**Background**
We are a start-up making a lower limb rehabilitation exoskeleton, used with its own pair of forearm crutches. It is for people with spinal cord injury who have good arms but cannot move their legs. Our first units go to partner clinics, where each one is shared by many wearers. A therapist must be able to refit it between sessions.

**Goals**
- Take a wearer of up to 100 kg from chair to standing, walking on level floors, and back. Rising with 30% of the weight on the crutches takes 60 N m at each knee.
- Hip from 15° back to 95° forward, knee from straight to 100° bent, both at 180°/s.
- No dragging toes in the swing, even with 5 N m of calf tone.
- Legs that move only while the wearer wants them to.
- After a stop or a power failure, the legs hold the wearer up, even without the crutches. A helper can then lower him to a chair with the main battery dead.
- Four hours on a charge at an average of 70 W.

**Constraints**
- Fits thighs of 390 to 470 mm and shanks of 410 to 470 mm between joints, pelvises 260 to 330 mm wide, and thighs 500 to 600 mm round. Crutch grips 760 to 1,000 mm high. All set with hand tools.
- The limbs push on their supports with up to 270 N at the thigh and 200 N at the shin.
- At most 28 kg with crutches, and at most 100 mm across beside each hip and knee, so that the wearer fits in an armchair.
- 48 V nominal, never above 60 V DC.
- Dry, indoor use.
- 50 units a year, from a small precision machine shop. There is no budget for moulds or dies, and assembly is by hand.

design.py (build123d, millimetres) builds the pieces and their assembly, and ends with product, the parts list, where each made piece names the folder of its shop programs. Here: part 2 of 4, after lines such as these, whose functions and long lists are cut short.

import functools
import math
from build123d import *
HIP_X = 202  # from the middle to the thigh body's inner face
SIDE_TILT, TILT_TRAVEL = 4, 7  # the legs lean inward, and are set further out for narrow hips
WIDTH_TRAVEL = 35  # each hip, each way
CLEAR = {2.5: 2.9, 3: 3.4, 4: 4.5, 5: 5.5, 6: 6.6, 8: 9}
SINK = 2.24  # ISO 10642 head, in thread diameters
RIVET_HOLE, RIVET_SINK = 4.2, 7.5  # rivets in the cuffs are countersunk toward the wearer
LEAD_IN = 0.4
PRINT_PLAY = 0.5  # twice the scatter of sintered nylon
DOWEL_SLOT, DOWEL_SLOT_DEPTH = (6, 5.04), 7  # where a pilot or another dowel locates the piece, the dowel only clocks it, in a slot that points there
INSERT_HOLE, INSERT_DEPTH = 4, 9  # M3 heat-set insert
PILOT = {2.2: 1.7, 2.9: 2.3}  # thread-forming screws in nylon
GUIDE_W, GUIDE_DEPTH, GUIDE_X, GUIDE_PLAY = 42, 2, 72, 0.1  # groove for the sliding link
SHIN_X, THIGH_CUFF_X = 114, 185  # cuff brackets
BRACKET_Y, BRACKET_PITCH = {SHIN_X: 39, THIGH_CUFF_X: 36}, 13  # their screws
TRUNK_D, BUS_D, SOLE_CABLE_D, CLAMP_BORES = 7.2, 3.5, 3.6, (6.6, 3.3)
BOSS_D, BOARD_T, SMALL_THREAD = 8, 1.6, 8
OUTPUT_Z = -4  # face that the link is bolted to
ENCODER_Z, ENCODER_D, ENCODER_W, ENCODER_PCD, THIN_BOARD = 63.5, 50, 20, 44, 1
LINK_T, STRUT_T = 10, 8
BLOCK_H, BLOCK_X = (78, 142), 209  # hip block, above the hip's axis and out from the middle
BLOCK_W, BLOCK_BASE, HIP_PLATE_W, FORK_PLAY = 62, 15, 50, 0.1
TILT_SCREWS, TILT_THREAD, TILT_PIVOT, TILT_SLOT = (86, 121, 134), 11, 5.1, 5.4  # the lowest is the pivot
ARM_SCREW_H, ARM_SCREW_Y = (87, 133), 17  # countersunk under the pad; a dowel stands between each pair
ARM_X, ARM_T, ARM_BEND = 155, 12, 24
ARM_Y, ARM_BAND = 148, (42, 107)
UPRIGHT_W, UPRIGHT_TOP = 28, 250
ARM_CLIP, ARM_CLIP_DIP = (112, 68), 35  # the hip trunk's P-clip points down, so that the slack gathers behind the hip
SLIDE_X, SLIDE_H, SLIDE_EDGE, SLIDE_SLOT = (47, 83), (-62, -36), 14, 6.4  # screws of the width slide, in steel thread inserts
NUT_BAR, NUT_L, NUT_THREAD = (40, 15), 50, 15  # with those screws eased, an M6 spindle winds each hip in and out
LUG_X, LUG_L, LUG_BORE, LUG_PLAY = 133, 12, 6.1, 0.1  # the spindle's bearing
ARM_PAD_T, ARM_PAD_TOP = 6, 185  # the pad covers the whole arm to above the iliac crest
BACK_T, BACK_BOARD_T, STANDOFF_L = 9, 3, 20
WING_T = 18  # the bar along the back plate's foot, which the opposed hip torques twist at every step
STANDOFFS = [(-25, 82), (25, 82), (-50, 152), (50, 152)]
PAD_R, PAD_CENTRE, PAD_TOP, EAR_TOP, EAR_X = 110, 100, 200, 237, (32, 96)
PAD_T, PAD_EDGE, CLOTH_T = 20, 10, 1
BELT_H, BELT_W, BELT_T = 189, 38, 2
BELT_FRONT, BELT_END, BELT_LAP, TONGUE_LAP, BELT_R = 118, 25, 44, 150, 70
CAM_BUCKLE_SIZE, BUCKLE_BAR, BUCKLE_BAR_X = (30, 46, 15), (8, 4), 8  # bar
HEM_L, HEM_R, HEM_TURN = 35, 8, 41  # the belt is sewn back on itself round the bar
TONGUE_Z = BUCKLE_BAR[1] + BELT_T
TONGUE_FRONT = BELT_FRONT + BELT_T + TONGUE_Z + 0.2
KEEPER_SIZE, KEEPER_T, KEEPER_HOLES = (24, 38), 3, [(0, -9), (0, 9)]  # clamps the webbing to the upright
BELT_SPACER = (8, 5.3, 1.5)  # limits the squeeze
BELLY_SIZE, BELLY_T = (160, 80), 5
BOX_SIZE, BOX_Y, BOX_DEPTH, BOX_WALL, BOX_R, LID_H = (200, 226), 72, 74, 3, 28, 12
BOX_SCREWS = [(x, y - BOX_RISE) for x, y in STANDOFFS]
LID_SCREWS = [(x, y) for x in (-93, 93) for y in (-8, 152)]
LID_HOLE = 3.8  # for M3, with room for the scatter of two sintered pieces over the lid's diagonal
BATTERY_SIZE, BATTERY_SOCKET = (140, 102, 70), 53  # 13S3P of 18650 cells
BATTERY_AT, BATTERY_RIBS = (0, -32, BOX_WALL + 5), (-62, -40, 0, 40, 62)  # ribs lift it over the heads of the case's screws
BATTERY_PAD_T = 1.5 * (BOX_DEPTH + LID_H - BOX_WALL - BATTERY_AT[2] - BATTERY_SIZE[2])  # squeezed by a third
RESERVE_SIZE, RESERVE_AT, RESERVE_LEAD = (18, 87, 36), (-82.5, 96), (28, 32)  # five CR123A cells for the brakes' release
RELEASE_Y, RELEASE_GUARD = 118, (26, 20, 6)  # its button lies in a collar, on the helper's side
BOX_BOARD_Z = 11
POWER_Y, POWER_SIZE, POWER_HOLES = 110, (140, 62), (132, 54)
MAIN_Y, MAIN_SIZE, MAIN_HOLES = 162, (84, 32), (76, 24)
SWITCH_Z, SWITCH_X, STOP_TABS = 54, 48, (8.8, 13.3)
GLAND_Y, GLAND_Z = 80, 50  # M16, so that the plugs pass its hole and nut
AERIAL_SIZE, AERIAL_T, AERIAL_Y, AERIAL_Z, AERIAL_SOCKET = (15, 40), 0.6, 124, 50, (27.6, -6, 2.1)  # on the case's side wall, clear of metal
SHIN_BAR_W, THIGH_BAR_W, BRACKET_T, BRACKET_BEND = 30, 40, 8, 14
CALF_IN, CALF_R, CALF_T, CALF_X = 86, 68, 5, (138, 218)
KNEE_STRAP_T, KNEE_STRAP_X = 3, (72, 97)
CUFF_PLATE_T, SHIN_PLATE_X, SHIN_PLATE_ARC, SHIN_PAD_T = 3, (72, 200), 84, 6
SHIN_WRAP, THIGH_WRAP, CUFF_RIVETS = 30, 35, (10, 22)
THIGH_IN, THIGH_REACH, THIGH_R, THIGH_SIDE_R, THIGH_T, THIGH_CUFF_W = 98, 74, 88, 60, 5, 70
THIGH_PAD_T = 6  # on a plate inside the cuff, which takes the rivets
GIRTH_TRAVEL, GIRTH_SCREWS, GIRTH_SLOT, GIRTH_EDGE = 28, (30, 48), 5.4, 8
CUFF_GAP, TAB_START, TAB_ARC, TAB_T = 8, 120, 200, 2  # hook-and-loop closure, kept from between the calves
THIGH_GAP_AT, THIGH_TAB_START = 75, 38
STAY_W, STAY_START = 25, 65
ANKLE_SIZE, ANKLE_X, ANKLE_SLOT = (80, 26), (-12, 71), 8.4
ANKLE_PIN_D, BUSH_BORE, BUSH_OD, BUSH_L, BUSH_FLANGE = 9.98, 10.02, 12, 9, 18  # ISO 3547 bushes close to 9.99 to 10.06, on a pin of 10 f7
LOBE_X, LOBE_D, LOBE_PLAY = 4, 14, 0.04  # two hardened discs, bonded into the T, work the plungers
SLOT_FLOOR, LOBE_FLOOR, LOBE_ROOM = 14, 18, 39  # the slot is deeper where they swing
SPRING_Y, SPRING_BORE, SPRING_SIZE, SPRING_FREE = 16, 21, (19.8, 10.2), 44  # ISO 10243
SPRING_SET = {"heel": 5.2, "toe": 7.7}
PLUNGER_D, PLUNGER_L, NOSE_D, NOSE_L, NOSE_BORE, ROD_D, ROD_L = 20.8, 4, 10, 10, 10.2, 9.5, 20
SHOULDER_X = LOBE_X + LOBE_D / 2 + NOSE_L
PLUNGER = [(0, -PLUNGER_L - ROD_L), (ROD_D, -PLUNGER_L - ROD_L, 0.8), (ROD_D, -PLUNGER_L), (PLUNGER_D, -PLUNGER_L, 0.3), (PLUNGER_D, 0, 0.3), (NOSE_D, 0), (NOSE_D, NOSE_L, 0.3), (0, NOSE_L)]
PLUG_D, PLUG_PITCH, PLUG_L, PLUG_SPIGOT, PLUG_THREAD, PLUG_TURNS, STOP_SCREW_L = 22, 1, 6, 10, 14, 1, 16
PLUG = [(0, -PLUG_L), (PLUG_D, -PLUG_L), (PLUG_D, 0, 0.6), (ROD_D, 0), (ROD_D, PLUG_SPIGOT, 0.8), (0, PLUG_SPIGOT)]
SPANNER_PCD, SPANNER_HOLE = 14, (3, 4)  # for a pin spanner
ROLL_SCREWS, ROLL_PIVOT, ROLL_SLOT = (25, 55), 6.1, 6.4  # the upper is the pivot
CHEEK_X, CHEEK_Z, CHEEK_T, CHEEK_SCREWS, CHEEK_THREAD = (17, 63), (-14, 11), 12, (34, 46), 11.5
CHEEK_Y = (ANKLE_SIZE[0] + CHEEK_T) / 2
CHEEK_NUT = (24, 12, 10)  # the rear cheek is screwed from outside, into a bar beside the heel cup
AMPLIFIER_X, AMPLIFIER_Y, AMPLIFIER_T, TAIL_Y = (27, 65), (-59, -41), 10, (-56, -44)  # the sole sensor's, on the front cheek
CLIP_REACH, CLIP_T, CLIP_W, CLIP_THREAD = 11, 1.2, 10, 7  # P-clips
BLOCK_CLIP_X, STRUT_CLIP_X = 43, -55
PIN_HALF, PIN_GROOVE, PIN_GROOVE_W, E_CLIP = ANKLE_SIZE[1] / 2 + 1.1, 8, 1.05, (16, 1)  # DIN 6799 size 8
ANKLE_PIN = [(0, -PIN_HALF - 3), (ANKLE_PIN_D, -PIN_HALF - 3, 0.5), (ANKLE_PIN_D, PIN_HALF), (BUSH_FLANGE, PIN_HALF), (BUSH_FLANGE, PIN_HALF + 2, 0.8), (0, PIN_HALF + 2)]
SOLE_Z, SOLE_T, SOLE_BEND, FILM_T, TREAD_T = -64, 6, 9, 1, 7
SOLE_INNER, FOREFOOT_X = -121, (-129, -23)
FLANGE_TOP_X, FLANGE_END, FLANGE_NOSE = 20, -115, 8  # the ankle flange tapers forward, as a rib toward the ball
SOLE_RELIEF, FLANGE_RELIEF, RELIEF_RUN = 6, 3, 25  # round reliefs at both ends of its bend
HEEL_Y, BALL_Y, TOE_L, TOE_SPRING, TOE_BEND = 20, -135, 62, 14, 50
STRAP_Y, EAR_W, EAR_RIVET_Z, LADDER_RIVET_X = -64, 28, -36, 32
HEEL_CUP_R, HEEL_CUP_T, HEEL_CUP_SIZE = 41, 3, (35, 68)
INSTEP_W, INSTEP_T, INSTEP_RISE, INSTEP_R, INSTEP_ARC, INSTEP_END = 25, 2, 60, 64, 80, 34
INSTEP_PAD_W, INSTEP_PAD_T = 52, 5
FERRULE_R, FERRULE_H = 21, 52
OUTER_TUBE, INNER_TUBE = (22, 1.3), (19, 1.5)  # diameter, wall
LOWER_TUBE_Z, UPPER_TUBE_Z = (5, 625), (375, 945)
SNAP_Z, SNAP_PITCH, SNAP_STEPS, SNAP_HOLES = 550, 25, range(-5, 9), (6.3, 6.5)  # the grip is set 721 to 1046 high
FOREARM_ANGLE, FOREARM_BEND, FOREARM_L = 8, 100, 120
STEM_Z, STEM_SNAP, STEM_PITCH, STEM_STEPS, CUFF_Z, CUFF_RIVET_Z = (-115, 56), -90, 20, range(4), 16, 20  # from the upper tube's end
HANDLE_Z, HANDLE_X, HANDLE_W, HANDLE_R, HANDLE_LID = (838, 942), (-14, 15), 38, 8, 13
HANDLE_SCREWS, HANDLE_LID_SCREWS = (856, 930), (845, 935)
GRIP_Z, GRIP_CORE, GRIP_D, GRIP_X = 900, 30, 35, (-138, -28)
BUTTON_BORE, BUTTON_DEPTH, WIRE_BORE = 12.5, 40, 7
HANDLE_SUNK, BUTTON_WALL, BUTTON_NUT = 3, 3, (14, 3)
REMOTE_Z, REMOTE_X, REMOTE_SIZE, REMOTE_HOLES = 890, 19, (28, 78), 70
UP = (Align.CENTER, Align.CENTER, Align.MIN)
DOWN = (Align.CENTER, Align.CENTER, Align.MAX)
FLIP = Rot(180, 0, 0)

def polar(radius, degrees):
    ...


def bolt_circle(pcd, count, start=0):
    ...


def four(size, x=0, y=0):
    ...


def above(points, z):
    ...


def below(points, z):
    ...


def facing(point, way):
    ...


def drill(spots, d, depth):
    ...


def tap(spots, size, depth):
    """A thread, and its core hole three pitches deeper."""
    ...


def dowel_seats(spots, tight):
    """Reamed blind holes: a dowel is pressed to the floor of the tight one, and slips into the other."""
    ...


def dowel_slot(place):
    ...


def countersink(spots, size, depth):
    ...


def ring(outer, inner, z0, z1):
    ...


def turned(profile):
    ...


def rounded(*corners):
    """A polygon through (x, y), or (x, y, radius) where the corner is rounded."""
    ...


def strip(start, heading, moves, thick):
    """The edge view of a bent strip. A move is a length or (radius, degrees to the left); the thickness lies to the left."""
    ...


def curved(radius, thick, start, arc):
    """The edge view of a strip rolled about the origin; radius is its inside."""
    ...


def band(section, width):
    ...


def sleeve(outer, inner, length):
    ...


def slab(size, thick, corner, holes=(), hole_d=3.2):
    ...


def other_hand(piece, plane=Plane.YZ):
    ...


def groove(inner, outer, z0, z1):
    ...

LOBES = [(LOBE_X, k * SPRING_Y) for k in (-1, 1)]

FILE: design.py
# ---------------------------------------------------------------- pelvis

def leg_plane(side):
    """x down the standing leg, z outward."""
    return Rot(0, side * SIDE_TILT, 0) * Plane((0, 0, 0), (0, 0, -1), (side, 0, 0)).location


ARM_HOLES = [facing((ARM_X, k * ARM_SCREW_Y, h), (-1, 0, 0)) for h in ARM_SCREW_H for k in (-1, 1)]
ARM_DOWELS = [facing((ARM_X + ARM_T, 0, h), (1, 0, 0)) for h in ARM_SCREW_H]  # pressed into the arm; the block has a hole for the lower and a slot for the upper
BLOCK_SLOT = Plane(ARM_DOWELS[1].position, (0, 0, 1), (1, 0, 0))
BLOCK_SEAT = Plane.YZ.offset(ARM_X + ARM_T).location * Pos(0, sum(BLOCK_H) / 2)
BELT_SEAT = Plane.YZ.offset(ARM_X + ARM_T).location
BELT_HOLES = [facing((ARM_X, y, BELT_H + h), (-1, 0, 0)) for y, h in KEEPER_HOLES]
ARM_CLIP_HOLE = facing((ARM_X + ARM_T, *ARM_CLIP), (1, 0, 0))
SLIDE_HOLES = [facing((x, ARM_Y, h), (0, -1, 0)) for x in SLIDE_X for h in SLIDE_H]


def hip_block_outline():
    with BuildSketch(BLOCK_SEAT) as outline:
        RectangleRounded(BLOCK_W, BLOCK_H[1] - BLOCK_H[0], 2)
    return outline.sketch


def tilt_centre(h, outward=0):
    """Where a screw in the hip plate's edge lies, with the leg swung outward by so many degrees."""
    pivot, at = ((Pos(HIP_X, 0, 0) * leg_plane(1) * Pos(-v, 0, OUTPUT_Z - LINK_T / 2)).position for v in (TILT_SCREWS[0], h))
    return pivot + (at - pivot).rotate(Axis.Y, -outward)


def tilt_slot(h):
    """The centres of a slot's two ends, which meet the screw at both limits."""
    a, b = tilt_centre(h), tilt_centre(h, TILT_TRAVEL)
    play = (b - a).normalized() * (TILT_SLOT - 5) / 2
    return a + play, b - play


def make_hip_block():
    """A fork, whose cheeks are clamped on the hip plate's edges."""
    with BuildPart() as block:
        extrude(hip_block_outline(), BLOCK_X - ARM_X - ARM_T)
        with Locations(BLOCK_SEAT * Pos(0, 0, BLOCK_BASE)):
            Box(HIP_PLATE_W + FORK_PLAY, BLOCK_H[1], BLOCK_X, align=UP, mode=Mode.SUBTRACT)
        chamfer(block.edges().filter_by(Axis.Z).group_by(Axis.X)[-1].sort_by(Axis.Y)[1:3], LEAD_IN)
        tap([Pos(ARM_T, 0, 0) * spot for spot in ARM_HOLES], 6, BLOCK_BASE)
        dowel_seats(ARM_DOWELS[0] * FLIP, tight=False)
        extrude(dowel_slot(BLOCK_SLOT), DOWEL_SLOT_DEPTH, mode=Mode.SUBTRACT)
        drill(facing(tilt_centre(TILT_SCREWS[0]) + (0, BLOCK_W / 2, 0), (0, 1, 0)), TILT_PIVOT, BLOCK_W)
        with BuildSketch(Plane.XZ):
            for a, b in map(tilt_slot, TILT_SCREWS[1:]):
                SlotCenterPoint(((a.X + b.X) / 2, (a.Z + b.Z) / 2), (b.X, b.Z), TILT_SLOT)
        extrude(amount=BLOCK_W, both=True, mode=Mode.SUBTRACT)
    return block.part


def round_the_pelvis(side_leg, inset, thick):
    """A side leg, the bend at the corner, and a back leg that drops to the width slide."""
    x, (low, high) = ARM_X - ARM_BEND, ARM_BAND
    inner, outer, foot = SLIDE_X[0] - 11, SLIDE_X[1] + 13, SLIDE_H[0] - SLIDE_EDGE
    back_leg = rounded((x, high), (100, high, 25), (inner, 25, 20), (inner, foot, 6), (outer, foot, 6), (outer, -10, 30), (x - 10, low, 12), (x, low))
    extrude(Plane.YZ.offset(ARM_X - inset) * side_leg, thick, dir=(1, 0, 0))
    extrude(Pos(x, ARM_Y - ARM_BEND, low) * curved(ARM_BEND - inset, thick, 0, 90), high - low)
    extrude(Plane.XZ.offset(inset - ARM_Y) * back_leg, thick, dir=(0, 1, 0))


def arm_side(top):
    y, (low, high), half = ARM_Y - ARM_BEND, ARM_BAND, UPRIGHT_W / 2
    return rounded((-BLOCK_W / 2, BLOCK_H[0], 5), (BLOCK_W / 2, BLOCK_H[0], 20), (y - 45, low, 20), (y, low), (y, high), (y - 35, high, 20), (half, 150, 15),
                   (half, top, 12), (-half, top, 12), (-half, 162, 15), (-BLOCK_W / 2, BLOCK_H[1] + 3, 10))


@functools.cache
def make_left_pelvic_arm():
    with BuildPart() as arm:
        round_the_pelvis(arm_side(UPRIGHT_TOP), 0, ARM_T)
        countersink(ARM_HOLES, 6, ARM_T)
        dowel_seats(ARM_DOWELS, tight=True)
        tap(BELT_HOLES, 5, ARM_T)
        tap(ARM_CLIP_HOLE, 4, CLIP_THREAD)
        tap(SLIDE_HOLES, 8, ARM_T)
    return arm.part


def make_right_pelvic_arm():
    return other_hand(make_left_pelvic_arm())


@functools.cache
def make_left_arm_pad():
    with BuildPart() as pad:
        round_the_pelvis(arm_side(ARM_PAD_TOP), ARM_PAD_T, ARM_PAD_T)
    return pad.part


def make_right_arm_pad():
    return other_hand(make_left_arm_pad())


SLIDE_LENGTH = SLIDE_X[1] - SLIDE_X[0] + 2 * WIDTH_TRAVEL + 6 - SLIDE_SLOT
SLIDE_CENTRES = [(k * sum(SLIDE_X) / 2, h) for k in (-1, 1) for h in SLIDE_H]
SPINDLE_H = sum(SLIDE_H) / 2
LUG_SCREWS = {k: [(k * (LUG_X + LUG_L / 2), h) for h in SLIDE_H] for k in (-1, 1)}
LUG_HOLES = [Pos(LUG_L / 2, h - SPINDLE_H, NUT_BAR[1] / 2) for h in SLIDE_H]
NUT_HOLES = [Pos(NUT_L / 2 + x - sum(SLIDE_X) / 2, h - SPINDLE_H, NUT_BAR[1] / 2) for x in SLIDE_X for h in SLIDE_H]
WING_REACH, WING_H = LUG_X + LUG_L, (SLIDE_H[0] - SLIDE_EDGE, SLIDE_H[1] + SLIDE_EDGE)
WING = [(WING_REACH, h, 6) for h in WING_H]


def both_halves(half):
    return rounded(*half, *[(-x, y, r) for x, y, r in half[::-1]])


def back_plate_outline():
    return both_halves([*WING, (45, WING_H[1], 20), (45, 100, 40), (64, 135, 20), (64, 166, 12)])


def back_plate_windows():
    with BuildSketch() as windows:
        with Locations((0, 32), (0, 122)):
            RectangleRounded(50, 60, 12)
    return windows.sketch


def make_back_plate():
    with BuildPart() as plate:
        extrude(back_plate_outline(), BACK_T)
        extrude(both_halves(WING), WING_T)
        extrude(back_plate_windows(), BACK_T, mode=Mode.SUBTRACT)
        with BuildSketch():
            with Locations(SLIDE_CENTRES):
                SlotCenterToCenter(SLIDE_LENGTH, SLIDE_SLOT)
        extrude(amount=WING_T, mode=Mode.SUBTRACT)
        drill(below(STANDOFFS + LUG_SCREWS[-1] + LUG_SCREWS[1], 0), CLEAR[5], WING_T)
    return plate.part


def bar_end(x):
    return facing((x, 0, 0), (1 if x else -1, 0, 0))


def make_width_nut():
    with BuildPart() as block:
        Box(NUT_L, *NUT_BAR, align=(Align.MIN, Align.CENTER, Align.CENTER))
        drill(NUT_HOLES, CLEAR[6], NUT_BAR[1])
        drill(bar_end(0), CLEAR[6], NUT_L - NUT_THREAD)
        tap(bar_end(NUT_L), 6, NUT_THREAD)
    return block.part


def make_spindle_lug():
    with BuildPart() as lug:
        Box(LUG_L, *NUT_BAR, align=(Align.MIN, Align.CENTER, Align.CENTER))
        tap(LUG_HOLES, 5, NUT_BAR[1])
        drill(bar_end(0), LUG_BORE, LUG_L)
    return lug.part


def shield(inset):
    half = [(PAD_R, PAD_CENTRE), (PAD_R, PAD_TOP - 15, 60), (EAR_X[1], EAR_TOP, 22), (EAR_X[0], EAR_TOP, 20), (EAR_X[0] - 4, PAD_TOP, 12)]
    with BuildSketch() as outline:
        add(rounded(*half, *[(-p[0], *p[1:]) for p in half[::-1]]))
        with BuildLine():
            CenterArc((0, PAD_CENTRE), PAD_R, 180, 180)
            Line((PAD_R, PAD_CENTRE), (-PAD_R, PAD_CENTRE))
        make_face()
        if inset:
            offset(amount=-inset)
    return outline.sketch


def cushion_form(inset, z0):
    with BuildPart() as form:
        extrude(Pos(0, 0, z0) * shield(inset), PAD_T + CLOTH_T - inset - z0)
        fillet(form.edges().group_by(Axis.Z)[-1], PAD_EDGE + CLOTH_T - inset)
    return form.part


def make_back_board():
    with BuildPart() as board:
        extrude(shield(CLOTH_T), -BACK_BOARD_T)
        drill(above(STANDOFFS, 0), CLEAR[5], BACK_BOARD_T)
    return board.part


def make_back_cushion():
    return cushion_form(CLOTH_T, 0)


def make_cushion_cover():
    with BuildPart() as cover:
        add(cushion_form(0, -BACK_BOARD_T))
        add(cushion_form(CLOTH_T, -BACK_BOARD_T), mode=Mode.SUBTRACT)
    return cover.part


def belt_half(front, lap, start, heading, hem=()):
    """Webbing from past the middle, round the belly to an upright."""
    moves = [*hem, lap + ARM_X + ARM_T - BELT_R, (BELT_R, 90), front - BELT_R + BELT_END]
    with BuildPart() as belt:
        extrude(strip(start, heading, moves, -BELT_T), BELT_W / 2, both=True)
        drill([BELT_SEAT * spot for spot in above(KEEPER_HOLES, BELT_T)], BELT_SPACER[0], BELT_T)
    return belt.part


def make_waist_belt():
    fold, flat, step = BUCKLE_BAR[1] / 2 + BELT_T, BUCKLE_BAR[0] - BUCKLE_BAR[1], Vector(0, 2 * HEM_R) + polar(2 * HEM_R, HEM_TURN - 90)
    start = Vector(flat + HEM_L - BELT_LAP, -BELT_FRONT - 2 * fold) + step
    return belt_half(BELT_FRONT, BELT_LAP, start, 180, [HEM_L, (HEM_R, HEM_TURN), (HEM_R, -HEM_TURN), flat, (fold, -180)])


def make_belt_tongue():
    return belt_half(TONGUE_FRONT, TONGUE_LAP, (-TONGUE_LAP, -TONGUE_FRONT), 0)


def make_belt_keeper():
    return slab(KEEPER_SIZE, KEEPER_T, 4, KEEPER_HOLES, CLEAR[5])


def make_cam_buckle():
    # frame and sprung cam are one shape
    long, wide, high = CAM_BUCKLE_SIZE
    with BuildPart() as buckle:
        Box(long, wide, high, align=UP)
        fillet(buckle.edges().filter_by(Axis.Y).group_by(Axis.Z)[-1], 5)
        with Locations((0, 0, TONGUE_Z)):
            Box(long, BELT_W + 1, BELT_T + 0.4, align=UP, mode=Mode.SUBTRACT)  # way for the tongue
        with Locations((long / 2 + 3, 0)):
            Box(long, BELT_W + 1, TONGUE_Z, align=UP, mode=Mode.SUBTRACT)
        with BuildSketch(Plane.XZ):
            with Locations((BUCKLE_BAR_X + (BUCKLE_BAR[0] - BUCKLE_BAR[1]) / 2, BUCKLE_BAR[1] / 2)):
                SlotOverall(*BUCKLE_BAR)
        extrude(amount=wide / 2, both=True)
        with Locations((0, 0, high - 2)):
            Box(long, BELT_W + 1, 2, align=UP, mode=Mode.SUBTRACT)  # the cheeks guard the lever
    return buckle.part


def make_belly_pad():
    return slab(BELLY_SIZE, BELLY_T, 20)


# ---------------------------------------------------------------- back unit

BOX_TOP = BOX_Y + BOX_SIZE[1] / 2
BOX_BOSSES = four(POWER_HOLES, 0, POWER_Y) + four(MAIN_HOLES, 0, MAIN_Y)
AERIAL = Pos(BOX_SIZE[0] / 2 - BOX_WALL, AERIAL_Y, AERIAL_Z) * Rot(0, -90, 0)
RESERVE = Pos(*RESERVE_AT, BOX_WALL)
RELEASE = Pos(-BOX_SIZE[0] / 2, RELEASE_Y, SWITCH_Z) * Rot(0, -90, 0)


def box_outline(inset=0):
    with BuildSketch() as outline:
        with Locations((0, BOX_Y)):
            RectangleRounded(BOX_SIZE[0] - 2 * inset, BOX_SIZE[1] - 2 * inset, BOX_R - inset)
    return outline.sketch


def switch_seat(x):
    return Pos(x, BOX_TOP, SWITCH_Z) * Rot(-90, 0, 0)


def gland_seat(k):
    return Pos(k * BOX_SIZE[0] / 2, GLAND_Y, GLAND_Z) * Rot(0, k * 90, 0)


def make_back_case():
    with BuildPart() as case:
        extrude(box_outline(), BOX_DEPTH)
        fillet(case.edges().group_by(Axis.Z)[0], 3)
        extrude(Pos(0, 0, BOX_WALL) * box_outline(BOX_WALL), BOX_DEPTH, mode=Mode.SUBTRACT)
        with BuildSketch(Plane.XY.offset(BOX_WALL)):  # battery tray
            with Locations((0, BATTERY_AT[1] + BATTERY_SIZE[1] / 2)):
                RectangleRounded(BATTERY_SIZE[0] + 6, BATTERY_SIZE[1] + 6, 6)
                RectangleRounded(BATTERY_SIZE[0] + 2 * PRINT_PLAY, BATTERY_SIZE[1] + 2 * PRINT_PLAY, 3.5, mode=Mode.SUBTRACT)
        extrude(amount=30)
        with BuildSketch(Plane.XY.offset(BOX_WALL)):
            with Locations([(x, BATTERY_AT[1] + BATTERY_SIZE[1] / 2) for x in BATTERY_RIBS]):
                Rectangle(3, BATTERY_SIZE[1] + 4)
        extrude(amount=BATTERY_AT[2] - BOX_WALL)
        with BuildSketch(RESERVE):
            RectangleRounded(RESERVE_SIZE[0] + 5, RESERVE_SIZE[1] + 5, 4)
            RectangleRounded(RESERVE_SIZE[0] + 2 * PRINT_PLAY, RESERVE_SIZE[1] + 2 * PRINT_PLAY, 2, mode=Mode.SUBTRACT)
        extrude(amount=20)
        with Locations(RELEASE):
            ring(*RELEASE_GUARD[:2], 0, RELEASE_GUARD[2])
        with Locations(above(BOX_BOSSES, BOX_WALL)):
            Cylinder(BOSS_D / 2 - 0.5, BOX_BOARD_Z - BOX_WALL, align=UP)
        with Locations(above(LID_SCREWS, BOX_WALL)):
            Cylinder(5, BOX_DEPTH - BOX_WALL, align=UP)
        with BuildSketch(Plane.XZ.offset(BOX_WALL - BOX_TOP)):  # the wall is thicker where the stop button is struck
            with Locations((0, BOX_WALL)):
                Rectangle(68, BOX_DEPTH - BOX_WALL - 4, align=(Align.CENTER, Align.MIN))
            with Locations((0, SWITCH_Z)):
                Circle(13, mode=Mode.SUBTRACT)
        extrude(amount=2.5)
        drill(above(BOX_BOSSES, BOX_BOARD_Z), PILOT[2.9], 9)
        drill(above(LID_SCREWS, BOX_DEPTH), INSERT_HOLE, INSERT_DEPTH)
        drill(above(BOX_SCREWS, BOX_WALL), CLEAR[5], BOX_WALL)
        drill([switch_seat(0), switch_seat(SWITCH_X), RELEASE, gland_seat(1), gland_seat(-1)], 16 + PRINT_PLAY, BOX_WALL)
        drill(switch_seat(-SWITCH_X), 12 + PRINT_PLAY, BOX_WALL)
    return case.part


def make_back_lid():
    with BuildPart() as room:
        extrude(box_outline(BOX_WALL), LID_H - BOX_WALL)
        fillet(room.edges().group_by(Axis.Z)[-1], 5)
        with Locations(LID_SCREWS):
            Cylinder(5, LID_H, align=UP, mode=Mode.SUBTRACT)
    with BuildPart() as lid:
        extrude(box_outline(), LID_H)
        fillet(lid.edges().group_by(Axis.Z)[-1], 8)
        add(room.part, mode=Mode.SUBTRACT)
        with Locations([(0, BOX_Y + k * (BOX_SIZE[1] / 2 - BOX_WALL - 1.6), -3) for k in (-1, 1)]):
            Box(100, 2, LID_H - 1, align=UP)  # tongues that find the case
        with Locations((RESERVE_AT[0], RESERVE_AT[1] + 6, LID_H - BOX_WALL)):
            Cylinder(BOSS_D / 2, BOX_DEPTH + LID_H - 2 * BOX_WALL - RESERVE_SIZE[2] - PRINT_PLAY / 2, align=DOWN)  # keeps the reserve battery in its tray
        drill(above(LID_SCREWS, LID_H), LID_HOLE, LID_H)
        drill(above(LID_SCREWS, LID_H), 6.5, LID_H - 4)
        with BuildSketch(Plane.XY.offset(LID_H)):
            with Locations((0, POWER_Y + 10)):
                with GridLocations(60, 8, 2, 5):
                    SlotOverall(44, 2.5)  # vents
        extrude(amount=-BOX_WALL, mode=Mode.SUBTRACT)
    return lid.part


def make_battery_pad():
    return slab((120, 50), BATTERY_PAD_T, 6)


def make_power_board():
    return slab(POWER_SIZE, BOARD_T, 3, four(POWER_HOLES))


def make_main_board():
    return slab(MAIN_SIZE, BOARD_T, 3, four(MAIN_HOLES))


def make_battery():
    with BuildPart() as pack:
        Box(*BATTERY_SIZE, align=(Align.CENTER, Align.MIN, Align.MIN))
        fillet(pack.edges(), 4)
        with Locations((0, BATTERY_SIZE[1], BATTERY_SOCKET)):
            Box(18, 4, 10)  # XT60 socket
        drill([facing((k * 3.6, BATTERY_SIZE[1] + 2, BATTERY_SOCKET), (0, 1, 0)) for k in (-1, 1)], 4.3, 8)
    return pack.part


def make_reserve_battery():
    with BuildPart() as pack:
        Box(*RESERVE_SIZE, align=UP)
        fillet(pack.edges(), 2)
    return pack.part


def make_stop_body():
    with BuildPart() as body:
        revolve(turned([(0, -9.5), (16, -9.5), (16, 0), (20, 0), (20, 5, 1), (13.4, 5), (13.4, 0.2), (0, 0.2)]), Axis.Z)
    return body.part


def make_stop_head():
    with BuildPart() as head:
        revolve(turned([(0, 4.2), (13.1, 4.2), (13.1, 13), (30, 13, 1), (30, 27), (0, 27)]), Axis.Z)
        fillet(head.edges().filter_by(GeomType.CIRCLE).sort_by(Axis.Z)[-1], 7)
    return head.part


def make_stop_contacts():
    with BuildPart() as contacts:
        with Locations((0, 0, -9.5)):
            Box(20, 20, 6, align=DOWN)
            Box(17.3, 17.8, 18.5, align=DOWN)
        with Locations(above(four(STOP_TABS), -28)):
            Box(2.8, 0.5, 6, align=DOWN)
    return contacts.part


def panel_part(barrel, head, thread, depth, tab):
    """A push button or socket: head, threaded barrel, block and two solder tabs."""
    with BuildPart() as body:
        revolve(turned([(0, -depth), (barrel - 2, -depth), (barrel - 2, -thread), (barrel, -thread), (barrel, 0), (head, 0), (head, 2, 0.8), (barrel - 4, 2), (barrel - 4, 2.3), (0, 2.3)]), Axis.Z)
        with Locations([(k * barrel / 4, 0, -depth) for k in (-1, 1)]):
            Box(0.5, 2.4, tab, align=DOWN)
    return body.part


def make_charging_socket():
    with BuildPart() as socket:
        add(panel_part(12, 15, 9, 11, 4))
        ring(12, 9, 2, 8)
    return socket.part


def make_gland():
    with BuildPart() as gland:
        revolve(turned([(0, -8), (16, -8), (16, 7), (19, 7), (19, 22, 3), (0, 22)]), Axis.Z)
        with BuildSketch():
            RegularPolygon(9.5, 6, major_radius=False)
        extrude(amount=4.5)
        drill(Pos(0, 0, 22), TRUNK_D, 30)
    return gland.part


# ---------------------------------------------------------------- cuffs: x toward the bracket's side, y inward, z along the limb

BRACKET_START = GUIDE_W / 2 + 4
BRACKET_CORNER = BRACKET_BEND + BRACKET_T
THIGH_AXIS = Pos(THIGH_REACH - THIGH_R - THIGH_T, THIGH_IN)
THIGH_SIDE = polar(THIGH_R - THIGH_SIDE_R, THIGH_WRAP)  # centre of the oval's inner side
GIRTH_HOLES = [facing((THIGH_REACH, y, 0), (1, 0, 0)) for y in GIRTH_SCREWS]
GIRTH_SLOT_Y = (GIRTH_SCREWS[0] - GIRTH_TRAVEL + (GIRTH_SLOT - 5) / 2, GIRTH_SCREWS[1] - (GIRTH_SLOT - 5) / 2)
# Bent bars: where the outer face starts, its heading, and its moves
SHIN_BRACKET = ((BRACKET_START, 0), 0, [CALF_R - BRACKET_BEND - BRACKET_START, (BRACKET_CORNER, 90), CALF_IN - BRACKET_CORNER, (CALF_R + BRACKET_T, SHIN_WRAP)])
BRACKET_FOOT = ((BRACKET_START, 0), 0, [THIGH_REACH - BRACKET_CORNER - BRACKET_START, (BRACKET_CORNER, 90), GIRTH_SCREWS[1] + GIRTH_EDGE - BRACKET_CORNER])
THIGH_BRACKET_Y = GIRTH_SCREWS[0] - GIRTH_TRAVEL - GIRTH_EDGE
THIGH_BRACKET = ((THIGH_REACH + BRACKET_T, THIGH_BRACKET_Y), 90, [THIGH_IN - THIGH_BRACKET_Y, (THIGH_R + THIGH_T + BRACKET_T, THIGH_WRAP)])


def bracket_screws(screw_y):
    return [facing((screw_y, BRACKET_T, k * BRACKET_PITCH / 2), (0, 1, 0)) for k in (-1, 1)]


def cuff_rivets(radius, z=0):
    return [facing(polar(radius, a) + (0, 0, z), polar(1, a)) for a in CUFF_RIVETS]


def sunk_rivets(radius, z=0):
    """The same holes, from inside a plate."""
    return [spot * FLIP for spot in cuff_rivets(radius - CUFF_PLATE_T, z)]


def rivet_seats(spots):
    drill(spots, RIVET_HOLE, 2 * CUFF_PLATE_T)
    with Locations([spot * Pos(0, 0, 1) for spot in spots]):
        Cone(2, RIVET_SINK / 2 + 1, RIVET_SINK / 2 - 1, align=DOWN, mode=Mode.SUBTRACT)


SHIN_BRACKET_RIVETS = [Pos(0, CALF_IN) * spot for spot in cuff_rivets(CALF_R + BRACKET_T)]
THIGH_BRACKET_RIVETS = [THIGH_AXIS * spot for spot in cuff_rivets(THIGH_R + THIGH_T + BRACKET_T)]


def make_shin_bracket():
    with BuildPart() as bracket:
        extrude(strip(*SHIN_BRACKET, BRACKET_T), SHIN_BAR_W / 2, both=True)
        drill(bracket_screws(BRACKET_Y[SHIN_X]), CLEAR[5], BRACKET_T)
        drill(SHIN_BRACKET_RIVETS, RIVET_HOLE, BRACKET_T + 3)
    return bracket.part


def make_bracket_foot():
    with BuildPart() as foot:
        extrude(strip(*BRACKET_FOOT, BRACKET_T), THIGH_BAR_W / 2, both=True)
        drill(bracket_screws(BRACKET_Y[THIGH_CUFF_X]), CLEAR[5], BRACKET_T)
        tap(GIRTH_HOLES, 5, BRACKET_T)
    return foot.part


def make_thigh_bracket():
    with BuildPart() as bracket:
        extrude(strip(*THIGH_BRACKET, BRACKET_T), THIGH_BAR_W / 2, both=True)
        drill(THIGH_BRACKET_RIVETS, RIVET_HOLE, BRACKET_T + 3)
        with BuildSketch(Plane.YZ.offset(THIGH_REACH)):
            SlotCenterPoint((sum(GIRTH_SLOT_Y) / 2, 0), (GIRTH_SLOT_Y[1], 0), GIRTH_SLOT)
        extrude(amount=BRACKET_T, mode=Mode.SUBTRACT)
    return bracket.part


def shin_plate_rivets():
    """One pair for the left leg and one for the right."""
    return [spot for k in (-1, 1) for spot in sunk_rivets(CALF_R, k * (sum(SHIN_PLATE_X) / 2 - SHIN_X))]


def make_shin_plate():
    with BuildPart() as plate:
        extrude(curved(CALF_R - CUFF_PLATE_T, CUFF_PLATE_T, -SHIN_PLATE_ARC / 2, SHIN_PLATE_ARC), (SHIN_PLATE_X[1] - SHIN_PLATE_X[0]) / 2, both=True)
        rivet_seats(shin_plate_rivets())
    return plate.part


def make_shin_pad():
    return band(curved(CALF_R - CUFF_PLATE_T - SHIN_PAD_T, SHIN_PAD_T, -SHIN_PLATE_ARC / 2, SHIN_PLATE_ARC), SHIN_PLATE_X[1] - SHIN_PLATE_X[0])


def cuff_ring(radius, thick):
    return curved(radius, thick, 180 + CUFF_GAP / 2, 360 - CUFF_GAP)


def cuff_tab(radius, width):
    return band(curved(radius, TAB_T, TAB_START, TAB_ARC), width)


def make_calf_cuff():
    return band(cuff_ring(CALF_R, CALF_T), CALF_X[1] - CALF_X[0])


def make_calf_tab():
    return cuff_tab(CALF_R + CALF_T, 50)


def make_knee_strap():
    return band(cuff_ring(CALF_R, KNEE_STRAP_T), KNEE_STRAP_X[1] - KNEE_STRAP_X[0])


def make_knee_tab():
    return cuff_tab(CALF_R + KNEE_STRAP_T, 20)

def make_cuff_stay():
    """Webbing that ties the knee strap to the calf cuff on the inner side."""
    return band(curved(CALF_R - TAB_T, TAB_T, STAY_START, math.degrees(STAY_W / CALF_R)), SHIN_PLATE_X[1] - SHIN_PLATE_X[0])


def thigh_oval(outside, thick, start, end=None):
    """From an angle on the inner side, over the top and down the outer side; with an end, on along the shell and up to that angle."""
    side, shell = THIGH_SIDE_R + outside, (THIGH_R + outside, 2 * THIGH_WRAP)
    moves = [(side, 180 - THIGH_WRAP - start), shell, (side, 180 - 2 * THIGH_WRAP)] + ([shell, (side, end - THIGH_WRAP)] if end else [])
    return strip(THIGH_SIDE + polar(side, start), start + 90, moves, thick)


def make_thigh_cuff():
    with BuildPart() as cuff:
        extrude(thigh_oval(THIGH_T, THIGH_T, THIGH_GAP_AT + CUFF_GAP / 2, THIGH_GAP_AT - CUFF_GAP / 2), THIGH_CUFF_W / 2, both=True)
        drill(cuff_rivets(THIGH_R + THIGH_T), RIVET_HOLE, 2 * THIGH_T)
    return cuff.part


def make_thigh_plate():
    with BuildPart() as plate:
        extrude(curved(THIGH_R - CUFF_PLATE_T, CUFF_PLATE_T, -THIGH_WRAP, 2 * THIGH_WRAP), THIGH_CUFF_W / 2 - 5, both=True)
        rivet_seats(sunk_rivets(THIGH_R))
    return plate.part


def make_thigh_pad():
    return band(curved(THIGH_R - CUFF_PLATE_T - THIGH_PAD_T, THIGH_PAD_T, -THIGH_WRAP, 2 * THIGH_WRAP), THIGH_CUFF_W)


def make_thigh_tab():
    return band(thigh_oval(THIGH_T + TAB_T, TAB_T, THIGH_TAB_START), 50)


# ---------------------------------------------------------------- ankle and foot

SPRING_BORES = [facing((ANKLE_X[1], y, 0), (1, 0, 0)) for _, y in LOBES]
ROLL_HOLES = [facing((x, k * ANKLE_SIZE[0] / 2, 0), (0, k, 0)) for k in (-1, 1) for x in ROLL_SCREWS]
ROLL_THREAD = ANKLE_SIZE[0] / 2 - SPRING_Y - SPRING_BORE / 2 + 3
CHEEK_HOLES = [[facing((x, z, CHEEK_T / 2), (0, z, 0)) for x in CHEEK_SCREWS] for z in CHEEK_Z]
CHEEK_NUT_X = (sum(CHEEK_SCREWS) - CHEEK_NUT[0]) / 2
CHEEK_NUT_HOLES = [Pos(x - CHEEK_NUT_X, 0, CHEEK_NUT[2] / 2) for x in CHEEK_SCREWS]
ANKLE_SCREWS = [(x, k * CHEEK_Y) for x in CHEEK_SCREWS for k in (-1, 1)]
SPANNER_HOLES = below(bolt_circle(SPANNER_PCD, 2), -PLUG_L)


def ankle_outline():
    half = ANKLE_SIZE[0] / 2
    return rounded((ANKLE_X[0], -half, 10), (ANKLE_X[1], -half, 1), (ANKLE_X[1], half, 1), (ANKLE_X[0], half, 10))


def make_ankle_block():
    half = ANKLE_SIZE[1] / 2
    with BuildPart() as block:
        extrude(ankle_outline(), half, both=True)
        with Locations((SLOT_FLOOR, 0)):
            Box(40, 2 * ANKLE_SIZE[0], ANKLE_SLOT, align=(Align.MAX, Align.CENTER, Align.CENTER), mode=Mode.SUBTRACT)
        with BuildSketch(Plane.YZ):
            SlotCenterToCenter(LOBE_ROOM, ANKLE_SLOT)
        extrude(amount=LOBE_FLOOR, mode=Mode.SUBTRACT)
        drill(SPRING_BORES, PLUG_D, PLUG_THREAD)
        drill(SPRING_BORES, SPRING_BORE, ANKLE_X[1] - SHOULDER_X)
        drill(SPRING_BORES, NOSE_BORE, ANKLE_X[1] - SHOULDER_X + NOSE_L + 1)
        drill(Pos(0, 0, half), BUSH_OD, 2 * half)
        drill(ROLL_HOLES, 6, ROLL_THREAD)
        tap([Pos(BLOCK_CLIP_X, 0, half), Pos(BLOCK_CLIP_X, 0, -half) * FLIP], 4, CLIP_THREAD)
    return block.part


def make_cam_lobe():
    with BuildPart() as lobe:
        Cylinder((LOBE_D - LOBE_PLAY) / 2, STRUT_T, align=UP)
    return lobe.part


def make_spring_plug():
    with BuildPart() as plug:
        revolve(turned(PLUG), Axis.Z)
        tap(Pos(0, 0, PLUG_SPIGOT), 6, PLUG_SPIGOT + PLUG_L)
        drill(SPANNER_HOLES, *SPANNER_HOLE)
    return plug.part


def cheek_outline():
    (top, bottom), (inner, outer) = CHEEK_X, CHEEK_Z
    return rounded((top, inner, 1), (bottom, inner, 3), (bottom, outer, 3), (top, outer, 8))


def roll_slot():
    """The centres of its two ends, which meet the screw at both limits."""
    a, b = (Vector(ROLL_SCREWS[0], 0) + polar(ROLL_SCREWS[1] - ROLL_SCREWS[0], turn) for turn in (0, TILT_TRAVEL))
    play = (b - a).normalized() * (ROLL_SLOT - 6) / 2
    return a + play, b - play


def cheek_blank():
    a, b = roll_slot()
    with BuildPart() as cheek:
        extrude(cheek_outline(), CHEEK_T)
        drill(Pos(ROLL_SCREWS[0], 0, CHEEK_T), ROLL_PIVOT, CHEEK_T)
        with BuildSketch():
            SlotCenterPoint((a + b) / 2, b, ROLL_SLOT)
        extrude(amount=CHEEK_T, mode=Mode.SUBTRACT)
    return cheek.part


def make_front_cheek():
    with BuildPart() as cheek:
        add(cheek_blank())
        tap(CHEEK_HOLES[0], 6, CHEEK_THREAD)
        tap(CHEEK_HOLES[1], 3, CLIP_THREAD)
    return cheek.part


def make_rear_cheek():
    with BuildPart() as cheek:
        add(cheek_blank())
        drill(CHEEK_HOLES[1], CLEAR[6], CHEEK_Z[1] - CHEEK_Z[0])
    return cheek.part


def make_cheek_nut():
    with BuildPart() as bar:
        Box(*CHEEK_NUT, align=(Align.MIN, Align.CENTER, Align.CENTER))
        tap(CHEEK_NUT_HOLES, 6, CHEEK_NUT[2])
    return bar.part


def make_ankle_pin():
    with BuildPart() as pin:
        revolve(turned(ANKLE_PIN), Axis.Z)
        groove(PIN_GROOVE, BUSH_OD, -PIN_HALF - PIN_GROOVE_W, -PIN_HALF)
    return pin.part


def make_ankle_bush():
    with BuildPart() as bush:
        revolve(turned([(BUSH_BORE, 1 - BUSH_L), (BUSH_OD, 1 - BUSH_L, 0.4), (BUSH_OD, 0), (BUSH_FLANGE, 0), (BUSH_FLANGE, 1), (BUSH_BORE, 1, 0.3)]), Axis.Z)
    return bush.part


def make_e_clip():
    outer, thick = E_CLIP
    with BuildPart() as clip:
        ring(outer, PIN_GROOVE, 0, thick)
        with Locations((outer / 2, 0)):
            Box(outer, 6.5, 2 * thick, mode=Mode.SUBTRACT)
    return clip.part


def make_plunger():
    with BuildPart() as plunger:
        revolve(turned(PLUNGER), Axis.Z)
    return plunger.part


def clip_eye(bore):
    return Pos(CLIP_REACH, 0, bore / 2 + CLIP_T + 0.05)


def cable_clip(bore):
    # its two legs are one shape
    eye = clip_eye(bore) * facing((0, CLIP_W / 2, 0), (0, 1, 0))
    with BuildPart() as clip:
        extrude(rounded((-5, -CLIP_W / 2, 4), (CLIP_REACH, -CLIP_W / 2), (CLIP_REACH, CLIP_W / 2), (-5, CLIP_W / 2, 4)), 2 * CLIP_T)
        with Locations(eye):
            Cylinder(bore / 2 + CLIP_T, CLIP_W, align=DOWN)
        drill(eye, bore, CLIP_W)
        drill(Pos(0, 0, 2 * CLIP_T), CLEAR[4], 2 * CLIP_T)
    return clip.part


def die_spring(end):
    return sleeve(*SPRING_SIZE, SPRING_FREE - SPRING_SET[end])


FLANGE = leg_plane(1) * Pos(0, 0, CHEEK_Z[0] - SOLE_T)  # inner face of the foot plate's ankle flange
FLANGE_REACH = SOLE_T + SOLE_BEND - CHEEK_Z[0]
SOLE_OUTER = (SOLE_Z + SOLE_BEND) * math.tan(math.radians(SIDE_TILT)) - FLANGE_REACH / math.cos(math.radians(SIDE_TILT))
SOLE_MIDDLE = (SOLE_INNER + SOLE_OUTER) / 2
INSTEP_START = Vector(SOLE_INNER - SOLE_BEND, EAR_RIVET_Z - 12)
INSTEP_CENTRE = INSTEP_START + Vector(INSTEP_R, INSTEP_RISE)
BUCKLE = Pos(INSTEP_CENTRE) * Rot(0, 0, 90 - INSTEP_ARC) * Pos(INSTEP_END / 2, INSTEP_R) * Rot(-90, 0, 0)
FLANGE_HOLES = [FLANGE * spot for spot in above(ANKLE_SCREWS, SOLE_T)]
STRAP_HOLES = [FLANGE * Pos(LADDER_RIVET_X, STRAP_Y, SOLE_T), facing((INSTEP_START.X - SOLE_T, STRAP_Y, EAR_RIVET_Z), (-1, 0, 0))]


def sole_layer(depth, thick):
    """A layer of the sole, so far under the foot, turned up at the toes."""
    (inner, outer), top = FOREFOOT_X, SOLE_Z - depth
    waist, middle = STRAP_Y - EAR_W / 2 - 14, (inner + outer) / 2
    with BuildSketch(Plane.XY.offset(top)) as flat:
        add(rounded((SOLE_INNER, HEEL_Y), (SOLE_INNER, waist, 60), (inner, BALL_Y + 14, 60), (inner, BALL_Y), (outer, BALL_Y), (outer, BALL_Y + 5, 10), (SOLE_OUTER, FLANGE_END - 4, 6), (SOLE_OUTER, HEEL_Y)))
        with BuildLine():
            CenterArc((SOLE_MIDDLE, HEEL_Y), SOLE_OUTER - SOLE_MIDDLE, 0, 180)
            Line((SOLE_INNER, HEEL_Y), (SOLE_OUTER, HEEL_Y))
        make_face()
    hinge = Axis((0, BALL_Y, SOLE_Z + TOE_BEND), (-1, 0, 0))
    toes = Pos(0, 0, top) * rounded((inner, BALL_Y), (inner, BALL_Y - TOE_L, 45), (outer, BALL_Y - TOE_L, 58), (outer, BALL_Y))
    with BuildPart() as layer:
        extrude(flat.sketch, -thick)
        with BuildSketch(Plane.XZ.offset(-BALL_Y)):
            with Locations((middle, top - thick / 2)):
                Rectangle(outer - inner, thick)
        revolve(axis=hinge, revolution_arc=TOE_SPRING)
        extrude(toes.rotate(hinge, TOE_SPRING), -thick)
    return layer.part


@functools.cache
def make_left_foot_plate():
    front, rear, knee = STRAP_Y - EAR_W / 2, HEEL_Y - 2, SOLE_Z + SOLE_BEND
    root = (FLANGE.inverse() * Pos(SOLE_OUTER, 0, knee)).position.X
    top, back = FLANGE_TOP_X, CHEEK_Y + 9
    with BuildPart() as plate:
        add(sole_layer(0, SOLE_T))
        with BuildSketch(Plane.XY.offset(SOLE_Z)):
            with Locations(Pos(SOLE_OUTER + RELIEF_RUN / 2, FLANGE_END - SOLE_RELIEF), Pos(SOLE_OUTER, rear + SOLE_RELIEF + RELIEF_RUN / 2) * Rot(0, 0, 90)):
                SlotCenterToCenter(RELIEF_RUN, 2 * SOLE_RELIEF)
        extrude(amount=-SOLE_T, mode=Mode.SUBTRACT)
        extrude(Plane.XZ.offset(-rear) * Pos(SOLE_OUTER, knee) * curved(SOLE_BEND, SOLE_T, 270, 90 - SIDE_TILT), rear - FLANGE_END)
        extrude(FLANGE * rounded((root, FLANGE_END), (root, rear), (root - FLANGE_RELIEF - 1, rear, FLANGE_RELIEF), (root - 2, back, 8),
                                 (top, back, 8), (top, STRAP_Y, 30), (root - FLANGE_NOSE, FLANGE_END, 6)), SOLE_T)
        extrude(Plane.XZ.offset(-front - EAR_W) * Pos(SOLE_INNER, knee) * curved(SOLE_BEND, SOLE_T, 180, 90), EAR_W)
        extrude(Plane.YZ.offset(INSTEP_START.X) * rounded((front, knee), (front + EAR_W, knee), (front + EAR_W, EAR_RIVET_Z + 12, 10), (front, EAR_RIVET_Z + 12, 10)), -SOLE_T)
        drill(FLANGE_HOLES, CLEAR[6], SOLE_T)
        drill(STRAP_HOLES, RIVET_HOLE, SOLE_T)
    return plate.part


def make_right_foot_plate():
    return other_hand(make_left_foot_plate())


def make_left_tread():
    reach, (front, rear) = CHEEK_Z[1] + AMPLIFIER_T - 3, AMPLIFIER_Y
    with BuildPart() as tread:
        add(sole_layer(SOLE_T + FILM_T, TREAD_T))
        lobe = rounded((SOLE_OUTER, front - 12), (reach, front, 6), (reach, rear, 6), (SOLE_OUTER, rear))
        extrude(Pos(0, 0, SOLE_Z - SOLE_T - FILM_T) * lobe, -TREAD_T)  # guards the sensor's tail
    return tread.part


def make_right_tread():
    return other_hand(make_left_tread())


def make_left_sole_sensor():
    (top, bottom), (front, rear), face, under = AMPLIFIER_X, AMPLIFIER_Y, CHEEK_Z[1], SOLE_Z - SOLE_T - FILM_T
    with BuildPart() as sensor:
        add(sole_layer(SOLE_T, FILM_T))
        extrude(Plane.XZ.offset(-TAIL_Y[1]) * strip((SOLE_OUTER, under), 0, [face - SOLE_OUTER - 2, (4, 90), 4], FILM_T), TAIL_Y[1] - TAIL_Y[0])  # tail
        extrude(leg_plane(1) * Pos(0, 0, face) * rounded((top, front, 3), (bottom, front, 3), (bottom, rear, 3), (top, rear, 3)), AMPLIFIER_T)  # potted amplifier
        drill([leg_plane(1) * spot for spot in above(ANKLE_SCREWS[::2], face + AMPLIFIER_T)], CLEAR[3], AMPLIFIER_T)
    return sensor.part


def make_right_sole_sensor():
    return other_hand(make_left_sole_sensor())


def make_heel_cup():
    wide, high = HEEL_CUP_SIZE
    wall = Face.extrude(Edge.make_circle(HEEL_CUP_R, start_angle=10, end_angle=170), (0, 0, high + 5))
    with BuildPart() as view:
        extrude(Plane.XZ * rounded((-wide, -5), (wide, -5), (wide, high, wide - 2), (-wide, high, wide - 2)), -2 * HEEL_CUP_R)
    with BuildPart() as cup:
        thicken((wall & view.part).faces(), -HEEL_CUP_T)
    return cup.part


def make_instep_strap():
    with BuildPart() as strap:
        extrude(strip(INSTEP_START, 90, [INSTEP_RISE, (INSTEP_R, -INSTEP_ARC), INSTEP_END], -INSTEP_T), INSTEP_W / 2, both=True)
        drill([facing((INSTEP_START.X, EAR_RIVET_Z, 0), (-1, 0, 0)), BUCKLE], RIVET_HOLE, INSTEP_T)
    return strap.part


def make_instep_pad():
    return band(Pos(INSTEP_CENTRE) * curved(INSTEP_R - INSTEP_T - INSTEP_PAD_T, INSTEP_PAD_T, 180 - INSTEP_ARC, INSTEP_ARC), INSTEP_PAD_W)


def make_ratchet_buckle():
    with BuildPart() as buckle:
        extrude(Plane.XZ * rounded((-15, 0, 1), (15, 0, 1), (15, 13, 4), (0, 17, 4), (-24, 30, 1), (-26, 27, 1), (-12, 14, 2), (-15, 10, 1)), 13, both=True)
        with Locations((0, 0, 2)):
            Box(40, 20.4, 5, align=UP, mode=Mode.SUBTRACT)  # way for the ladder
        drill(Pos(0, 0, 30), 8, 28)
        drill(Pos(0, 0, 2), RIVET_HOLE, 2)
    return buckle.part


def make_ladder_strap():
    """Rises from the ankle flange, and turns over into the buckle."""
    foot, heading, turn = (FLANGE * Pos(LADDER_RIVET_X + 10, 0)).position, 90 - SIDE_TILT, 16
    start, across = Vector(foot.X, foot.Z), polar(1, 180 - INSTEP_ARC)
    rise = ((INSTEP_CENTRE - start - polar(turn, heading + 90)).dot(across) + INSTEP_R + 7 - turn) / polar(1, heading).dot(across)
    with BuildPart() as ladder:
        extrude(strip(start, heading, [rise, (turn, 180 - INSTEP_ARC + SIDE_TILT), 56], INSTEP_T), 10, both=True)
        drill(facing(start + polar(10, heading), polar(1, heading - 90)), RIVET_HOLE, INSTEP_T)
    return ladder.part


# ---------------------------------------------------------------- crutch

FOREARM = Pos(FOREARM_BEND, 0, UPPER_TUBE_Z[1]) * Rot(0, FOREARM_ANGLE, 0) * Pos(-FOREARM_BEND, 0, FOREARM_L)  # the upper tube's end
REMOTE = Plane.YZ.offset(REMOTE_X).location * Pos(0, REMOTE_Z)
REMOTE_SCREWS = [(0, k * REMOTE_HOLES / 2) for k in (-1, 1)]


def cross_hole(z):
    """Square to the grip, where the tube's bending stress is least."""
    return facing((0, OUTER_TUBE[0] / 2, z), (0, 1, 0))


CROSS_DEPTH = OUTER_TUBE[0] + 3
HEIGHT_HOLES = [cross_hole(SNAP_Z + k * SNAP_PITCH) for k in SNAP_STEPS] + [FOREARM * cross_hole(STEM_SNAP + k * STEM_PITCH) for k in STEM_STEPS]
HANDLE_HOLES = [cross_hole(z) for z in HANDLE_SCREWS]


def inner_tube(span, snap):
    with BuildPart() as tube:
        ring(INNER_TUBE[0], INNER_TUBE[0] - 2 * INNER_TUBE[1], *span)
        drill(cross_hole(snap), SNAP_HOLES[0], CROSS_DEPTH)
    return tube.part


def make_lower_tube():
    return inner_tube(LOWER_TUBE_Z, SNAP_Z)


def make_cuff_stem():
    with BuildPart() as stem:
        add(inner_tube(STEM_Z, STEM_SNAP))
        drill(cross_hole(CUFF_Z + CUFF_RIVET_Z), RIVET_HOLE, CROSS_DEPTH)
    return stem.part


def make_upper_tube():
    outer, inner = OUTER_TUBE[0], OUTER_TUBE[0] - 2 * OUTER_TUBE[1]
    with BuildPart() as tube:
        ring(outer, inner, *UPPER_TUBE_Z)
        revolve(tube.faces().sort_by(Axis.Z)[-1], Axis((FOREARM_BEND, 0, UPPER_TUBE_Z[1]), (0, 1, 0)), FOREARM_ANGLE)
        with Locations(FOREARM):
            ring(outer, inner, -FOREARM_L, 0)
        drill(HEIGHT_HOLES, SNAP_HOLES[1], CROSS_DEPTH)
        drill(HANDLE_HOLES, CLEAR[4], CROSS_DEPTH)
    return tube.part


def make_tube_collar():
    """Caps the outer tube's end, and guides the inner tube."""
    with BuildPart() as collar:
        revolve(turned([(INNER_TUBE[0] + PRINT_PLAY, -4, 0.5), (28, -4, 1.5), (28, 12, 1.5), (OUTER_TUBE[0] + 0.3, 12, 0.4), (OUTER_TUBE[0] + 0.3, 0), (INNER_TUBE[0] + PRINT_PLAY, 0)]), Axis.Z)
    return collar.part


def make_ferrule():
    with BuildPart() as ferrule:
        with BuildSketch(Plane.XZ):
            with BuildLine():
                ball = CenterArc((0, 0), FERRULE_R, -90, 90)
                Polyline(ball @ 1, (FERRULE_R, 12), (15, 34), (15, FERRULE_H), (0, FERRULE_H), ball @ 0)
            make_face()
        revolve(axis=Axis.Z)
        drill(Pos(0, 0, FERRULE_H), INNER_TUBE[0] - 0.6, FERRULE_H - LOWER_TUBE_Z[0])
    return ferrule.part


def handle_outline(inset=0):
    with BuildSketch() as outline:
        with Locations((0, sum(HANDLE_Z) / 2)):
            RectangleRounded(HANDLE_W - 2 * inset, HANDLE_Z[1] - HANDLE_Z[0] - 2 * inset, HANDLE_R - inset)
    return outline.sketch


def make_crutch_handle():
    with BuildPart() as handle:
        extrude(Plane.YZ.offset(HANDLE_X[0]) * handle_outline(), HANDLE_X[1] - HANDLE_X[0])
        fillet(handle.edges().group_by(Axis.X)[0], 2)
        with Locations(facing((GRIP_X[0], 0, GRIP_Z), (1, 0, 0))):
            Cylinder(GRIP_CORE / 2, -GRIP_X[0], align=UP)
        with Locations(facing((GRIP_X[1], 0, GRIP_Z), (1, 0, 0))):
            Cone(GRIP_CORE / 2, HANDLE_W / 2 - 0.5, -GRIP_X[1], align=UP)  # the root flares into the body
        with Locations([REMOTE * spot for spot in above(REMOTE_SCREWS, 0)]):
            Cylinder(3, REMOTE_X - HANDLE_X[1], align=DOWN)
        drill(Pos(0, 0, HANDLE_Z[1]), OUTER_TUBE[0] + PRINT_PLAY, HANDLE_Z[1])
        drill(facing((GRIP_X[0], 0, GRIP_Z), (-1, 0, 0)), BUTTON_BORE, BUTTON_DEPTH)
        drill(facing((GRIP_X[0], 0, GRIP_Z), (-1, 0, 0)), WIRE_BORE, -GRIP_X[0] - 13)
        extrude(Pos(0, 0, GRIP_Z) * strip((-17, 0), 90, [(17, -125), 12], -4.5), 4, both=True, mode=Mode.SUBTRACT)  # wire way round the tube
        drill([REMOTE * spot for spot in above(REMOTE_SCREWS, 0)], PILOT[2.2], 6.5)
        drill(lid_screws(HANDLE_X[1]), PILOT[2.9], 10)
        drill([facing((0, HANDLE_W / 2, z), (0, 1, 0)) for z in HANDLE_SCREWS], CLEAR[4], HANDLE_W)
        drill([facing((0, HANDLE_W / 2, z), (0, 1, 0)) for z in HANDLE_SCREWS], 8.5, HANDLE_SUNK)
        with Locations((GRIP_X[0] + BUTTON_WALL, 0, GRIP_Z + 8.5)):  # the thumb button's nut slides in from below
            Box(BUTTON_NUT[1] + PRINT_PLAY, BUTTON_NUT[0] + PRINT_PLAY, GRIP_CORE, align=(Align.MIN, Align.CENTER, Align.MAX), mode=Mode.SUBTRACT)
        with BuildSketch(Plane.XZ.offset(HANDLE_W / 2)):
            with Locations([(0, z) for z in HANDLE_SCREWS]):
                RegularPolygon(3.7, 6, major_radius=False)  # nut pockets
        extrude(amount=-5, mode=Mode.SUBTRACT)
    return handle.part


def lid_screws(x):
    return [facing((x, k * 12.5, z), (1, 0, 0)) for k, z in zip((-1, 1), HANDLE_LID_SCREWS)]


def make_handle_lid():
    seat = Plane.YZ.offset(HANDLE_X[1])
    with BuildPart() as room:
        extrude(seat * handle_outline(2), HANDLE_LID - 1.6)
        drill(lid_screws(HANDLE_X[1] + HANDLE_LID), 9.6, HANDLE_LID)
    with BuildPart() as lid:
        extrude(seat * handle_outline(), HANDLE_LID)
        fillet(lid.edges().group_by(Axis.X)[-1], 2.4)
        add(room.part, mode=Mode.SUBTRACT)
        drill(lid_screws(HANDLE_X[1] + HANDLE_LID), 3.2, HANDLE_LID)
        drill(lid_screws(HANDLE_X[1] + HANDLE_LID), 6.2, HANDLE_LID - 5)
    return lid.part


def make_remote_board():
    return slab(REMOTE_SIZE, THIN_BOARD, 4, REMOTE_SCREWS, 2.4)


def make_grip():
    length = GRIP_X[1] - GRIP_X[0]
    with BuildPart() as grip:
        with BuildSketch(Plane.XZ):
            with BuildLine():
                belly = ThreePointArc((GRIP_D / 2 - 1, 0), (GRIP_D / 2 + 1, length / 2), (GRIP_D / 2 - 1, length))
                Polyline(belly @ 1, (GRIP_CORE / 2, length), (GRIP_CORE / 2, 0), belly @ 0)
            make_face()
        revolve(axis=Axis.Z)
    return grip.part


def make_forearm_cuff():
    """An open oval with leaf-shaped sides, drooping from its socket."""
    droop = Pos(0, 0, 46) * Rot(0, -12, 0)
    with BuildPart() as leaves:
        with BuildSketch():
            with Locations((-75, 0)):
                Ellipse(71, 46)
            with Locations((-77, 0)):  # off centre, so that the leaves are thickest at their roots
                Ellipse(66, 40, mode=Mode.SUBTRACT)
        extrude(amount=40, both=True)
        with BuildSketch(Plane.XZ):
            with Locations((-65, 0)):
                Ellipse(66, 25)
        extrude(amount=60, both=True, mode=Mode.INTERSECT)
    with BuildPart() as cuff:
        Cylinder(13.5, 64, align=UP)
        fillet(cuff.edges().sort_by(Axis.Z)[-1], 9)
        add(droop * leaves.part)
        drill(FLIP, INNER_TUBE[0] + PRINT_PLAY, STEM_Z[1] - CUFF_Z)
        drill(facing((0, 20, CUFF_RIVET_Z), (0, 1, 0)), RIVET_HOLE, 40)
    return cuff.part


def make_snap_button():
    with BuildPart() as clip:
        extrude(Plane.XZ * strip((6.85, 5), -90, [10, (20, -9), 25.6, (2.63, -162), 25.6, (20, -9), 10], -0.5), 4, both=True)
        for k in (-1, 1):
            with Locations(facing((k * 6.6, 0, 0), (k, 0, 0))):
                Cylinder(3, 6.1, align=UP)
        ends = clip.edges().filter_by(GeomType.CIRCLE).group_by(Axis.X)
        fillet(ends[0] + ends[-1], 2.4)
    return clip.part


# ---------------------------------------------------------------- fasteners

def screw(standard, size, length):
    with BuildPart() as piece:
        if standard == "ISO10642":
            head, top = [(size, -(SINK - 1) * size / 2), (SINK * size, 0)], 0
        elif standard == "ISO4762":
            wide, top = min(1.5 * size + 1, 1.9 * size), size
            head = [(size, 0), (wide, 0), (wide, top, size / 10)]
        else:
            wide, top = (1.9 if size < 6 else 1.75) * size, (0.83 if standard == "TAPPING" else 0.55) * size
            head = [(size, 0), (wide, 0), (wide, 0.2 * top), (0.85 * wide, 0.65 * top), (0.5 * wide, top)]
        revolve(turned([(0, -length), (size, -length, size / 10), *head, (0, top)]), Axis.Z)
        with BuildSketch(Plane.XY.offset(top)):
            if standard == "TAPPING":
                Rectangle(0.8 * size, 0.2 * size)
                Rectangle(0.2 * size, 0.8 * size)
            else:
                RegularPolygon((0.4 if standard == "ISO4762" else 0.31) * size, 6, major_radius=False)
        extrude(amount=-0.42 * size, mode=Mode.SUBTRACT)
    return piece.part


def set_screw(size, length):
    with BuildPart() as piece:
        revolve(turned([(0, -length), (size, -length, size / 10), (size, 0), (0, 0)]), Axis.Z)
        with BuildSketch():
            RegularPolygon(size / 4, 6, major_radius=False)
        extrude(amount=-0.6 * size, mode=Mode.SUBTRACT)
    return piece.part


def hexagon_screw(size, length, flats, head):
    with BuildPart() as piece:
        with BuildSketch():
            RegularPolygon(flats / 2, 6, major_radius=False)
        extrude(amount=head)
        revolve(turned([(0, -length), (size, -length, size / 10), (size, 0), (0, 0)]), Axis.Z)
    return piece.part
